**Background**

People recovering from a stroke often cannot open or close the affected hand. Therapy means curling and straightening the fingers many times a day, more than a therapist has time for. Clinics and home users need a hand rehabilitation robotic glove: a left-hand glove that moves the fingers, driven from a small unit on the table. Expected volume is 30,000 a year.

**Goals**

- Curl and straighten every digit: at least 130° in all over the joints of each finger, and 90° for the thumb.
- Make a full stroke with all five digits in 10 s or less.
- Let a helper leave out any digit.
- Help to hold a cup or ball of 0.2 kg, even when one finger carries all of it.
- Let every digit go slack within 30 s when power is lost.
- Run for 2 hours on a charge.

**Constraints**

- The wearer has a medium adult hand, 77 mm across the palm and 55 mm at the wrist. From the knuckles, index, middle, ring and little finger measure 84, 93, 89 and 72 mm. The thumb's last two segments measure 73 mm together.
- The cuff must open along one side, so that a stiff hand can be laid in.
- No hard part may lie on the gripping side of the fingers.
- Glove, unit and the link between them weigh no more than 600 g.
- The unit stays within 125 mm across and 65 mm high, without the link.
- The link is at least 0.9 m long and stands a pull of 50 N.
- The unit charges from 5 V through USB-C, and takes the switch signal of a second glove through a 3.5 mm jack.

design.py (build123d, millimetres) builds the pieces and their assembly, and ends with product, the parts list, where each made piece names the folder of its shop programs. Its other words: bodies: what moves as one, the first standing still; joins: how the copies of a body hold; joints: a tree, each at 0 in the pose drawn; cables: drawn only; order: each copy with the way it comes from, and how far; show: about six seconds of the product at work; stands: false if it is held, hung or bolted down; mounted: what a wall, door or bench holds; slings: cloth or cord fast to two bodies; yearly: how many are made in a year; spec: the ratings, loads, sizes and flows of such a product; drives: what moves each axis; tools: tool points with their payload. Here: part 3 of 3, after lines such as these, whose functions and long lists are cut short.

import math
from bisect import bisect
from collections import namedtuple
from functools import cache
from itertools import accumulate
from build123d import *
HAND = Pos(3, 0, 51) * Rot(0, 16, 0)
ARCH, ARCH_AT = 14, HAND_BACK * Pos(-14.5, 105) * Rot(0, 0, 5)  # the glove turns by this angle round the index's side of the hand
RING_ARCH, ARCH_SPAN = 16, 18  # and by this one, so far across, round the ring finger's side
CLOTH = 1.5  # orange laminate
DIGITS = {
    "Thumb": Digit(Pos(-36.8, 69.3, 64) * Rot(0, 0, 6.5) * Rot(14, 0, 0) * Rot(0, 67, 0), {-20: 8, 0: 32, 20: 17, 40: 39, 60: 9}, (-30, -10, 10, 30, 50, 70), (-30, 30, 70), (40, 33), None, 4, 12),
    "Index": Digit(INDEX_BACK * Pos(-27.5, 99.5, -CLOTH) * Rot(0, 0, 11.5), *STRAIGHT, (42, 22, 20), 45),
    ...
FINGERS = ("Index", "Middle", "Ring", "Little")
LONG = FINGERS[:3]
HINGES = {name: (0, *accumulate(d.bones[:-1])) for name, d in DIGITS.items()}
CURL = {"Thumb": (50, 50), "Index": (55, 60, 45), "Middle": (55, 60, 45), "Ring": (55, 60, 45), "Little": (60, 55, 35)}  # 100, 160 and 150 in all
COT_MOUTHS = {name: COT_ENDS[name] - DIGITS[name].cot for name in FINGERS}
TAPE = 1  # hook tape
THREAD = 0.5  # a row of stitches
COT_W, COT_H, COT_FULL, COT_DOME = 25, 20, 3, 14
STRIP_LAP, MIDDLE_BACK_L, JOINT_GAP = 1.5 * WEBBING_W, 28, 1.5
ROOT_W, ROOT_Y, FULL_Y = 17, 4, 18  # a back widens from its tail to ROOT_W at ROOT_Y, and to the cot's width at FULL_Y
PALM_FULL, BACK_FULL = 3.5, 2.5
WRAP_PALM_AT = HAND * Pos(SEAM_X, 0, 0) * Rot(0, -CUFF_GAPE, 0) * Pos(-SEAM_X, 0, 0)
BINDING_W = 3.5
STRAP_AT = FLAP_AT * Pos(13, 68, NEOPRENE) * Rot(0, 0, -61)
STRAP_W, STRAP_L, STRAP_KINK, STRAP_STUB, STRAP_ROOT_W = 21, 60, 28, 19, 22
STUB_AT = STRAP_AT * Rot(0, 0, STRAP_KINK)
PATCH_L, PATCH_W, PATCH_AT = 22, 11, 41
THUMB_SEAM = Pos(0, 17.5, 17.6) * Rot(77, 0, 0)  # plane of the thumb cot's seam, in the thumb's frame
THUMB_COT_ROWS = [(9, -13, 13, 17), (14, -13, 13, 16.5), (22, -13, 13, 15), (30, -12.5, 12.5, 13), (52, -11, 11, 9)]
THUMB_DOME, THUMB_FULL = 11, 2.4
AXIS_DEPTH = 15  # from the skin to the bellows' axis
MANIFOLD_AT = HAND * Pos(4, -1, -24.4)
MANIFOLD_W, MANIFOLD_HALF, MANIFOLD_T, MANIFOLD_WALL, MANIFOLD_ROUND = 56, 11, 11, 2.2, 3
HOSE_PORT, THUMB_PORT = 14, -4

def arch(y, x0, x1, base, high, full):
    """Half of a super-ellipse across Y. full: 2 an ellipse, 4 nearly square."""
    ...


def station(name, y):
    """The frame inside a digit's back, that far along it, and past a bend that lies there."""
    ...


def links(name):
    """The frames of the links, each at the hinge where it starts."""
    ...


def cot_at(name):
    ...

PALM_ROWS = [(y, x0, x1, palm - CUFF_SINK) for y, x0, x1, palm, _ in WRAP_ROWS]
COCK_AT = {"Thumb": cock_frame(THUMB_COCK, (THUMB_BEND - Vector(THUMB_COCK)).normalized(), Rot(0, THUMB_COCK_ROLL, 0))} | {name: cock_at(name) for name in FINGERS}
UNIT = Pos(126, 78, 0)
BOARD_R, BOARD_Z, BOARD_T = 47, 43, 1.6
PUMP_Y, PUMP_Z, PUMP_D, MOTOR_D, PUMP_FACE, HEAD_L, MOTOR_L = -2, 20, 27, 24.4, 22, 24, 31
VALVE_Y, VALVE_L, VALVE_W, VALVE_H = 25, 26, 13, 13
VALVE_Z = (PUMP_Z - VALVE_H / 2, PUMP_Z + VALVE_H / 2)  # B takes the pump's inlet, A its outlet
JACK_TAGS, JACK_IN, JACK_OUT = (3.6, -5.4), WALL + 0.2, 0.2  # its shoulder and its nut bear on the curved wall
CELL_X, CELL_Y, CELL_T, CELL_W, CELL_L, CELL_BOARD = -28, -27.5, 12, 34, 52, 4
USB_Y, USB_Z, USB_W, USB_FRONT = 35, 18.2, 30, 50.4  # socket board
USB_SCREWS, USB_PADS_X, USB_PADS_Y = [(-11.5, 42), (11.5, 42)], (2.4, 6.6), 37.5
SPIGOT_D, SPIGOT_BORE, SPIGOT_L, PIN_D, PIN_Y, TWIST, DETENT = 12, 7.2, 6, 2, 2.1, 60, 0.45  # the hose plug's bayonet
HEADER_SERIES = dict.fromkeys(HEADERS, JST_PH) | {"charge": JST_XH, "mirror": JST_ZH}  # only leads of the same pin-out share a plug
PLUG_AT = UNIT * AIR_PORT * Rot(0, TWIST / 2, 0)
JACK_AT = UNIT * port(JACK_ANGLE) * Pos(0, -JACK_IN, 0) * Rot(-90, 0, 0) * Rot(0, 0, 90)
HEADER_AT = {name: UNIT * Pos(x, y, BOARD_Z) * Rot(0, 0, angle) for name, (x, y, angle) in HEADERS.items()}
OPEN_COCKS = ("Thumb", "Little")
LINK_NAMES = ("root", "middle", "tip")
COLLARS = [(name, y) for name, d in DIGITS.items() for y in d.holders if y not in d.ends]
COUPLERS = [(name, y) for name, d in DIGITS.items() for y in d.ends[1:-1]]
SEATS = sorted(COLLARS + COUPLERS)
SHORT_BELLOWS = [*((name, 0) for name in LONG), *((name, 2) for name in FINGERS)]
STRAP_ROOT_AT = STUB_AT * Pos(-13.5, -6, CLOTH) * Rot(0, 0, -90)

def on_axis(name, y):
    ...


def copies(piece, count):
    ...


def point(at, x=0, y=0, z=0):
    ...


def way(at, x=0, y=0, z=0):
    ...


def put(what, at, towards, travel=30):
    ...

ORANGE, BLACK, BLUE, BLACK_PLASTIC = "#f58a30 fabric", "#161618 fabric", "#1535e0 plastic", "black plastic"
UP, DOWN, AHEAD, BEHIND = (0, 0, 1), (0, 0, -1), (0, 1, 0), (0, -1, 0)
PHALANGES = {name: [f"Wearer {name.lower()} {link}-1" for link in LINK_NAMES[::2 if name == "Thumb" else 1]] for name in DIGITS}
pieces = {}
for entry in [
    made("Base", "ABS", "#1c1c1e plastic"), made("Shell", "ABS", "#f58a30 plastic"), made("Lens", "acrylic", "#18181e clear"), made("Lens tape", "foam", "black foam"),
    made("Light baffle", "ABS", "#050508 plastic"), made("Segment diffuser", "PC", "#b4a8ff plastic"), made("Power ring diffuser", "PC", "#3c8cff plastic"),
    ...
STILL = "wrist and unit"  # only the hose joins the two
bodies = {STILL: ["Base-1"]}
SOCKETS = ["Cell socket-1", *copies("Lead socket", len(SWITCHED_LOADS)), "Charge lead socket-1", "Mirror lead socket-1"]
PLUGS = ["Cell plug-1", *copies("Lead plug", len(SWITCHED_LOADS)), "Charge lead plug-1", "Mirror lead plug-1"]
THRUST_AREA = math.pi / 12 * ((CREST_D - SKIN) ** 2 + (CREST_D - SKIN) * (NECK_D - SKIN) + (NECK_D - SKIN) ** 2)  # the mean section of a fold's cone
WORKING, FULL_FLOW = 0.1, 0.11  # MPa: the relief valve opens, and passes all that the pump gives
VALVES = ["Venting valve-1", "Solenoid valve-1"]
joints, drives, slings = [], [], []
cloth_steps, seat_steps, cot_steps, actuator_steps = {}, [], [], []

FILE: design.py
joins = [
    ["Lens-1", "Lens tape-1", "glue"], ["Lens tape-1", "Shell-1", "glue"], ["Cell-1", "Cell tape-1", "glue"], ["Cell tape-1", "Base-1", "glue"],
    [VALVES[0], "Base-1", "glue"], [*VALVES, "glue"], ["Relief valve-1", "Tee-1", "press"], ["Bleed-1", "Tee-1", "press"], ["Pump sleeve-1", "Pump-1", "glue"],
    *([part, "Light baffle-1", "glue"] for part in (*copies("Segment diffuser", 7), "Power ring diffuser-1")),
    *([part, "Base-1", "glue"] for part in ("Pump pad-1", *copies("Stop pad", 2), *copies("Foot", 4))),
    *([part, "Main board-1", "solder"] for part in copies("Touch spring", 5) + SOCKETS + ["Charger-1"]), ["USB socket-1", "Socket board-1", "solder"],
    *([plug, socket, "press"] for plug, socket in zip(PLUGS, SOCKETS)),
    *([f"{tube}-{k}", end, "press"] for k, valve in enumerate(VALVES, 1) for tube, other in (("Pump tube", "Pump-1"), ("Valve tube", "Tee-1")) for end in (other, valve)),
    ["Outlet tube-1", "Tee-1", "press"], ["Outlet tube-1", "Air socket-1", "press"],
    ["O-ring-1", "Air socket-1", "press"],  # the ring stays on the plug, squeezed by 20%
    ["Hose plug-1", "Air socket-1", "snap"],
    ["Hose-1", "Hose plug-1", "press"], ["Hose-1", "Manifold rear-1", "glue"], ["Manifold front-1", "Manifold rear-1", "weld"],
    ["Manifold front-1", "Manifold band-1", "glue"], ["Manifold band-1", "Wrap back-1", "sew"], ["Manifold band-1", "Wrist flap-1", "sew"], ["Inlet tie-1", "Wrap back-1", "sew"], ["Inlet tie-1", "Wrap palm-1", "sew"],
    ["Thumb feed tube-1", "Manifold rear-1", "press"], ["Thumb feed tube-1", "Thumb cock body-1", "press"],
    *([f"{name} cock tube-1", end, "press"] for k, name in enumerate(FINGERS, 1) for end in ("Manifold front-1", f"Cock body-{k}")),
    # The cuff lies open to take the hand: the palm is sewn on along the thumb's side, the flap along the other, and its hook tape closes on the palm's pile
    *([part, "Wrap back-1", "sew"] for part in ("Wrap palm-1", "Wrist flap-1", "Side gusset-1", "Knuckle panel-1")),
    *([part, "Wrist flap-1", "sew"] for part in ("Flap binding-1", "Flap hook tape-1")), ["Size badge-1", "Wrist flap-1", "glue"],
    ["Side gusset-1", "Little root back-1", "sew"], ["Thenar panel-1", "Wrap palm-1", "sew"], ["Neck binding-1", "Thenar panel-1", "sew"],
    # The strap starts on the knuckle panel, comes through the thumb's web and is hooked down on the flap: it draws the panel onto the hand
    *([part, "Thumb strap-1", "sew"] for part in ("Knuckle panel-1", "Strap patch-1", "Hook patch-1", "Strap root-1")),
]

for number, (name, d) in enumerate(DIGITS.items()):
    thumb, (inlet_y, *_, cap_y) = name == "Thumb", d.holders
    seat = {y: f"Seat-{SEATS.index((name, y)) + 1}" for digit, y in SEATS if digit == name} | {cap_y: f"End seat-{number + 1}"} | ({} if thumb else {inlet_y: f"Inlet seat-{number}"})
    holder = {y: f"{piece}-{some.index((name, y)) + 1}" for piece, some in (("Collar", COLLARS), ("Coupler", COUPLERS)) for digit, y in some if digit == name}
    holder |= {inlet_y: "Thumb inlet-1" if thumb else f"Inlet-{number}", cap_y: f"Tip cap-{number + 1}"}
    cock, lever = (f"Thumb cock {piece}-1" if thumb else f"Cock {piece}-{number}" for piece in ("body", "plug"))
    if thumb:
        backs, loops = ["Thumb sleeve-1", "Thumb back-1"], []
        strips, bellows = ([f"Thumb {link} {piece}-1" for link in LINK_NAMES[::2]] for piece in ("strip", "bellows"))
    else:
        backs, strips = ([f"{link.title()} {piece}-{number}" if name in LONG else f"Little {link} {piece}-1" for link in LINK_NAMES[:2]] for piece in ("back", "strip"))
        backs, strips, loops = [*backs, f"{name} tip back-1"], [*strips, f"Tip strip-{number}"], [f"Finger loop-{number}" if name in LONG else "Little loop-1"]
        bellows = [f"Short bellows-{SHORT_BELLOWS.index((name, k)) + 1}" if (name, k) in SHORT_BELLOWS else f"Long bellows-{number}" if name in LONG else f"Little bellows-{k + 1}" for k in range(3)]
    cot, chain = f"{name} cot-1", [STILL, *(f"{name.lower()} link {k + 1}" for k in range(len(backs)))]
    for k, (frame, first, end) in enumerate(zip(links(name), HINGES[name], (*HINGES[name][1:], cap_y))):
        joint, travel, bent = f"{name.lower()} {('knuckle', 'middle joint', 'end joint')[2 * k if thumb else k]}", CURL[name][k], d.groups.get(first, 0)
        bodies[chain[k + 1]] = [PHALANGES[name][k], backs[k], strips[k], *bellows[k + 1:k + 2], *(some[y] for y in d.holders if first < y <= end for some in (seat, holder))]
        slings += [[part, *chain[k:k + 2]] for part in (backs[k], strips[k])]
        level = Rot(0, {"Index": -ARCH, "Ring": RING_ARCH / 2}.get(name, 0), 0)
        joints.append({"name": joint, "type": "hinge", "on": chain[k], "moves": chain[k + 1], "at": point(frame), "axis": way(frame * level, x=1), "range": [-bent, travel - bent], "flexes": bellows[k]})
        rated, peak = (round(pressure * THRUST_AREA * AXIS_DEPTH / 1000, 2) for pressure in (WORKING, FULL_FLOW))
        drives.append({"joint": joint, "by": [bellows[k], holder[d.ends[k + 1]]], "rated": rated, "peak": peak, "speed": travel / 5})
        joins += [[bellows[k], holder[y], "weld"] for y in d.holders if d.ends[k] <= y <= d.ends[k + 1]]  # all welds of an actuator are made with solvent
    bodies[chain[2]] += loops
    bodies[chain[-1]].append(cot)
    bodies[f"{name.lower()} lever"] = [lever]
    joints.append({"name": f"{name.lower()} cock", "type": "hinge", "on": STILL, "moves": f"{name.lower()} lever", "at": point(COCK_AT[name]), "axis": way(COCK_AT[name], z=1),
                   "range": [0, 90] if name in OPEN_COCKS else [-90, 0], "holds_by": [lever, cock]})
    joins += [[holder[y], seat[y], "weld"] for y in seat] + [[f"{name} branch tube-1", end, "press"] for end in (holder[inlet_y], cock)]
    joins += [[seat[y], strips[y > HINGES[name][1] if thumb else (y > inlet_y) + (y == cap_y)], "sew"] for y in seat]
    joins += [[*pair, "sew"] for pair in (*zip(backs, backs[1:]), *zip(strips, strips[1:]), (strips[thumb], backs[0]), (strips[-1], backs[-1]), (cot, backs[-1]), *((part, backs[1]) for part in loops))]
    if thumb:
        joins += [[strips[0], "Wrap back-1", "sew"], [backs[0], "Thenar panel-1", "sew"]]
        layers = [(backs[0], 10), (backs[1], 50), (strips[1], 30), (strips[0], 10)]
    else:
        slings += [[cot, *chain[2:]], [loops[0], *(chain[1:3] if name in LONG else chain[2:])]]
        joins += [[cot, backs[1], "sew"], [backs[0], "Knuckle panel-1" if name in LONG else "Wrap back-1", "sew"]]
        layers = [(backs[0], 0), (backs[2], cap_y), (backs[1], 0), (strips[0], 0), (strips[2], cap_y), (strips[1], 0)]
    cloth_steps[name] = [put(part, station(name, y), UP if loops and part == backs[1] else DOWN, 8) for part, y in layers]
    seat_steps += [put(seat[y], station(name, y), DOWN, 8) for y in sorted(seat)]
    cot_steps += [put(part, links(name)[-1], UP, 25) for part in (*loops, cot)]
    # The holders are welded into their seats, and each bellows is squeezed short and let into them from the side; the little finger comes first
    actuator_steps[:0] = [*(put(holder[y], station(name, y), DOWN, 8) for y in sorted(seat)), *(put(part, d.knuckle, (-1, 0, 0), 20) for part in bellows), *[put(holder[inlet_y], station(name, inlet_y), BEHIND)] * thumb]

order = [
    {"put": ["Base-1"]}, put("Cell tape-1", UNIT, BEHIND, 8), put("Cell-1", UNIT, UP, 50), put(["Pump pad-1", *copies("Stop pad", 2)], UNIT, UP),
    {"group": "air set", "steps": [
        {"put": ["Tee-1"]}, put("Relief valve-1", UNIT, DOWN), put("Bleed-1", UNIT, AHEAD), put(copies("Valve tube", 2), UNIT, (1, 0, 0)),
        *(put(valve, UNIT, (1, 0, 0)) for valve in VALVES), put(copies("Pump tube", 2), UNIT, (1, 0, 0)),
        put("Pump-1", UNIT, (-1, 0, 0)), put("Pump sleeve-1", UNIT, (-1, 0, 0))]},
    {"group": "charge board", "steps": [{"put": ["Socket board-1"]}, put("USB socket-1", UNIT, UP)]},
    put("@charge board", UNIT, UP), put(["Small screw-4", "Small screw-5"], UNIT, UP),
    put("@air set", UNIT, UP, 50), put("Pump clamp-1", UNIT, UP), put(["Small screw-6", "Small screw-7"], UNIT, UP), put("Outlet tube-1", UNIT, BEHIND, 10),
    {"group": "lid", "steps": [
        {"put": ["Shell-1"]},
        {"group": "controller", "steps": [{"put": ["Main board-1"]}, put(copies("Touch spring", 5), UNIT, UP), put([*SOCKETS, "Charger-1"], UNIT, DOWN)]},
        put("@controller", UNIT, DOWN, 40), put(copies("Small screw", 3), UNIT, DOWN), put("Mirror jack-1", JACK_AT, DOWN, 8), put("Jack nut-1", JACK_AT, UP, 8),
        put("Air socket-1", PLUG_AT, AHEAD), put("Air socket nut-1", PLUG_AT, BEHIND, 14), put("Light baffle-1", UNIT, UP),
        put([*copies("Segment diffuser", 7), "Power ring diffuser-1"], UNIT, UP), put("Lens tape-1", UNIT, UP), put("Lens-1", UNIT, UP), put(PLUGS, UNIT, DOWN)]},
    put("@lid", UNIT, UP, 50),  # the plugs and the outlet tube go on while the lid is held above the base
    put(copies("Case screw", 4), UNIT, DOWN, 45), put(copies("Foot", 4), UNIT, DOWN, 10),
    {"group": "glove", "steps": [
        # All cloth of the hand's back is sewn together while it lies open and flat; then come the seats, by their flanges, then cots and palm, and the stiff holders last
        {"group": "finger backs", "steps": [{"put": ["Knuckle panel-1"]}, *(step for name in LONG for step in cloth_steps[name])]},
        {"put": ["Wrap back-1"]}, put("@finger backs", HAND, DOWN), *cloth_steps["Little"],
        {"group": "thumb back", "steps": cloth_steps["Thumb"]}, put("@thumb back", DIGITS["Thumb"].knuckle, DOWN), *seat_steps, *cot_steps,
        put("Wrap palm-1", HAND, UP), put("Side gusset-1", HAND, (1, 0, 0)), put("Thenar panel-1", HAND, UP), put("Neck binding-1", HAND, UP),
        {"group": "flap", "steps": [{"put": ["Wrist flap-1"]}, put("Flap hook tape-1", HAND, DOWN, 10), put("Flap binding-1", HAND, UP), put("Size badge-1", HAND, UP)]}, put("@flap", HAND, (1, 0, 2)),
        {"group": "strap", "steps": [{"put": ["Thumb strap-1"]}, put("Strap patch-1", HAND, UP), put("Hook patch-1", HAND, DOWN, 10), put("Strap root-1", HAND, UP)]}, put("@strap", STUB_AT, (-1, 0, 0)),
        *actuator_steps,
        {"group": "distributor", "steps": [
            {"put": ["Manifold front-1"]}, put("Manifold rear-1", HAND, BEHIND), put([f"{name} cock tube-1" for name in FINGERS], HAND, AHEAD, 10),
            *(put([f"Cock body-{k}", f"Cock plug-{k}"], COCK_AT[name], AHEAD, 10) for k, name in enumerate(FINGERS, 1))]},
        put("@distributor", HAND, DOWN), put("Manifold band-1", HAND, DOWN), {"put": ["Inlet tie-1"], "in_place": "threaded"},
        *({"put": [f"{name} branch tube-1"], "in_place": "threaded"} for name in DIGITS),  # each hose is bent by hand and pushed onto its two barbs
        put(["Thumb cock body-1", "Thumb cock plug-1"], COCK_AT["Thumb"], BEHIND, 10), {"put": ["Thumb feed tube-1"], "in_place": "threaded"}]},
    {"group": "plug", "steps": [{"put": ["Hose plug-1"]}, put("O-ring-1", PLUG_AT, BEHIND, 10)]},
    put("@plug", PLUG_AT, AHEAD) | {"turn": {"at": point(PLUG_AT), "axis": way(PLUG_AT, y=1), "angle": -TWIST}},
    {"put": ["Hose-1"], "in_place": "threaded"}, put("@glove", HAND, AHEAD),
    *(put(bone, frame, BEHIND, 20) for name in DIGITS for bone, frame in list(zip(PHALANGES[name], links(name)))[::-1]), put("Wearer palm-1", HAND, BEHIND, 150),
]


def curled(share, *names):
    return {j["name"]: j["range"][0] + share * (j["range"][1] - j["range"][0]) for j in joints if "flexes" in j and j["name"].split()[0].title() in names}


def lead(colour, start, heading, course, header, pin):
    """A lead from a terminal in the unit, by way of its slack, to a pin of its plug."""
    series = HEADER_SERIES[header]
    end = (UNIT.inverse() * HEADER_AT[header] * Pos(pin * series.pitch, 0, -series.mated)).position
    spots = [Vector(start), *(Vector(spot) for spot in course), end]
    ways = [heading, *((b - a).normalized() + (c - b).normalized() for a, b, c in zip(spots, spots[1:], spots[2:])), UP]
    return {"d": series.lead, "finish": f"{colour} plastic", "through": [[STILL, point(UNIT, *spot), way(UNIT, *towards)] for spot, towards in zip(spots, ways)]}


def leads(header, starts, heading, course, beside):
    """The leads of one plug, which run side by side."""
    shifts = [k - (len(starts) - 1) / 2 for k in range(len(starts))]
    return [lead(colour, start, heading, [Vector(spot) + Vector(beside) * 1.3 * k for spot in course], header, k) for colour, start, k in zip(("red", "black", "yellow"), starts, shifts)]


# Rails: VBAT, 3.7 V from the protected cell through a resettable fuse of 1.5 A; VBUS, 5 V from the USB-C socket, 0.5 A, to the charger, which reads the cell's thermistor by the third lead.
# Pump (0.8 A) and valves A and B (0.2 A each): a MOSFET and a flyback diode each on the main board, a pair of 0.25 mm2 leads and a keyed plug.
# Valve A is normally closed to the glove and valve B normally open. Pump and both coils on close the hand, and the pump alone opens it; it runs on to hold either.
# With everything off (power key, reset, flat cell, fuse) pressure leaves through valve B, the pump's flaps and valve A, and room air comes in by the bleed:
# at 2.8 ml/s it halves the vacuum in the glove's 72 ml in 7 s and ends it in 20. It takes 0.34 of the 0.42 l/min that the pump gives at 100 kPa, and leaves -56 kPa.
# Mirror jack: a controller input (0.1 mA), by its own pair of 0.13 mm2 and a ZH plug. The charge leads, of 0.25 mm2, have an XH plug. Neither mates with the PH sockets of pump and valves.
# The leads from the base are 15 or more longer than they need to be with the lid lifted by 50
TAIL, VALVE_SIDE = PUMP_FACE - HEAD_L - MOTOR_L - 3, VALVE_Y - VALVE_W / 2
cables = [
    *leads("cell", [(CELL_X + CELL_L - 2, CELL_Y - 1, z) for z in (34, 35.5, 37)], AHEAD, [(17, -21, 35), (0, -21, 33), (-6, -21, 27), (0, -21, 22), (26, -20, 22), (34, -17, 26)], AHEAD),
    *leads("pump", [(TAIL, PUMP_Y, PUMP_Z + z) for z in (-8, 8)], (-1, 0, 0), [(-42, 7, 26), (-41, 18, 25), (-41, 20, 13), (-43, 8, 9), (-45, -8, 11), (-44, -15, 23)], (1, 0, 0)),
    *leads("valve A", [(16, VALVE_Y + y, VALVE_Z[1] + VALVE_H / 2) for y in (-1, 1)], UP, [(23, 22, 39), (32, 16, 35), (35, 13, 23), (33, 13, 10), (27, 14, 11), (25, 14, 23), (18, 13.5, 28.5)], AHEAD),
    *leads("valve B", [(x, VALVE_SIDE, 12) for x in (-2.5, -0.5)], BEHIND, [(3, 12, 8.5), (18, 12, 8), (22, 14, 13), (17, 14.3, 18), (0, 14.5, 18), (-6, 15.5, 26), (-18, 17, 26.5), (-23, 17, 21), (-27, 15, 26), (-20, 13, 30)], AHEAD),
    *leads("charge", [(x, USB_PADS_Y, USB_Z + BOARD_T) for x in USB_PADS_X], UP, [(0, 36.5, 26), (-9, 36.5, 26), (-13, 40.5, 27), (-8, 44, 26), (12, 43, 26), (18.5, 41, 17), (23, 38, 12), (23, 36, 24)], UP),
    *leads("mirror", [(UNIT.inverse() * JACK_AT * Pos(0, y, -13)).position for y in JACK_TAGS], DOWN, [(-17, 34, 28), (-23, 34, 27.5)], AHEAD),
]


def seam(*course, finish="#d8641c fabric"):
    return {"d": THREAD, "finish": finish, "through": [[body, point(at, *where), way(at, *towards)] for body, at, where, towards in course]}


def round_the_tip(half, y, dome, z):
    """Points and directions along half an ellipse, from the left edge of a cot to its right."""
    turns = [math.radians(a) for a in range(0, 181, 30)]
    return [((-half * math.cos(t), y + dome * math.sin(t), z), (half * math.sin(t), dome * math.cos(t), 0)) for t in turns]


for name in FINGERS:
    half, at, middle, tip = (COT_W + THREAD) / 2, cot_at(name), f"{name.lower()} link 2", f"{name.lower()} link 3"
    end = [(tip, at, *spot) for spot in round_the_tip(half, DIGITS[name].cot - COT_DOME, COT_DOME + THREAD / 2, 1)]
    cables.append(seam((middle, at, (-half, 1, 1), AHEAD), *end, (middle, at, (half, 1, 1), BEHIND)))
*sides, (long, _, half, _) = THUMB_COT_ROWS
left, right = ([((side * (x + THREAD / 2), y, 0), (0, -side, 0)) for y, _, x, _ in sides] for side in (-1, 1))
cables.append(seam(*(("thumb link 2", DIGITS["Thumb"].knuckle * THUMB_SEAM, *spot) for spot in [*left, *round_the_tip(half + THREAD / 2, long - THUMB_DOME, THUMB_DOME + THREAD / 2, 0), *right[::-1]])))

half_l, half_w = PATCH_L / 2 - 1.5, PATCH_W / 2 - 1.5  # the stitches round the strap's patch and along its root
sides = [((1 - half_l, -half_w), (1, 0)), ((half_l - 1, -half_w), (1, 0)), ((half_l, 1 - half_w), (0, 1)), ((half_l, half_w - 1), (0, 1))]
for turn in (0, 180):
    cables.append(seam(*((STILL, STRAP_AT * Pos(PATCH_AT, 0, CLOTH + TAPE + THREAD / 2) * Rot(0, 0, turn), *spot) for spot in [*sides, ((half_l - 1, half_w), (-1, 0))])))
cables.append(seam(*((STILL, STRAP_ROOT_AT, (-2, y, CLOTH + THREAD / 2), AHEAD) for y in (1 - STRAP_ROOT_W / 2, STRAP_ROOT_W / 2 - 1))))
for name in LONG:  # and those along the edges of each back
    for side in (-1, 1):
        cables.append(seam(*((f"{name.lower()} link 1", links(name)[0], (side * (COT_W / 2 - 1), y, THREAD / 2), AHEAD) for y in (FULL_Y, COT_MOUTHS[name] - MIDDLE_BACK_L))))
y, x0, x1, high = PALM_ROWS[0]  # the hem of the cuff
hem = arch(y + BINDING_W, x0 - THREAD, x1 + THREAD, 0, high + THREAD / 2, PALM_FULL)
cables.append(seam(*((STILL, WRAP_PALM_AT, hem @ (k / 12), hem % (k / 12)) for k in range(7)), finish=BLACK))

CHANGED_OVER = {f"{name.lower()} cock": 90 if name in OPEN_COCKS else -90 for name in DIGITS}
product = {
    "name": "Pneumatic hand rehabilitation glove",
    "yearly": 30000,
    "pieces": pieces,
    "bodies": bodies,
    "joins": joins,
    "joints": joints,
    "drives": drives,
    "slings": slings,
    "tools": [{"on": "Index cot-1", "at": point(links("Index")[2], 0, 12, COT_H - 3), "payload_kg": 0.2}],
    "cables": cables,
    "order": order,
    "show": [
        {"light": True, "move": curled(0, *OPEN_COCKS), "seconds": 1.2},
        {"move": curled(0.97, "Little") | curled(0.62, "Thumb"), "seconds": 1.2},
        {"move": CHANGED_OVER, "seconds": 0.4},
        {"move": curled(0.5, *LONG), "seconds": 1.3},
        {"move": curled(0, *LONG), "seconds": 1.2},
        {"move": dict.fromkeys(CHANGED_OVER, 0), "seconds": 0.4},
        {"move": dict.fromkeys(curled(0, *OPEN_COCKS), 0), "seconds": 0.5},
    ],
    "stands": False,
    "mounted": ["Base-1", "Wrap back-1", "Wearer palm-1"],  # nothing is bolted down: the unit stands on its feet and the arm carries the glove
    "spec": {
        "grams": 530,
        "volts": 3.7, "watts": 4.4, "run_hours": 2,
        "loads": [{"on": "Hose plug-1", "newtons": 50, "way": way(PLUG_AT, y=1)}, {"in": "Manifold front-1", "bar": 1.2}],
        "flows": [{"of": "air", "bar": 1.2, "in": point(MANIFOLD_AT, HOSE_PORT, -MANIFOLD_HALF + 1), "out": point(on_axis(name, DIGITS[name].holders[-1]), 0, 2), "bore": 1.8,
                   "open": {f"{name.lower()} cock": 0 if name in OPEN_COCKS else -90}, "shut": {f"{name.lower()} cock": 90 if name in OPEN_COCKS else 0}} for name in DIGITS],
    },
}
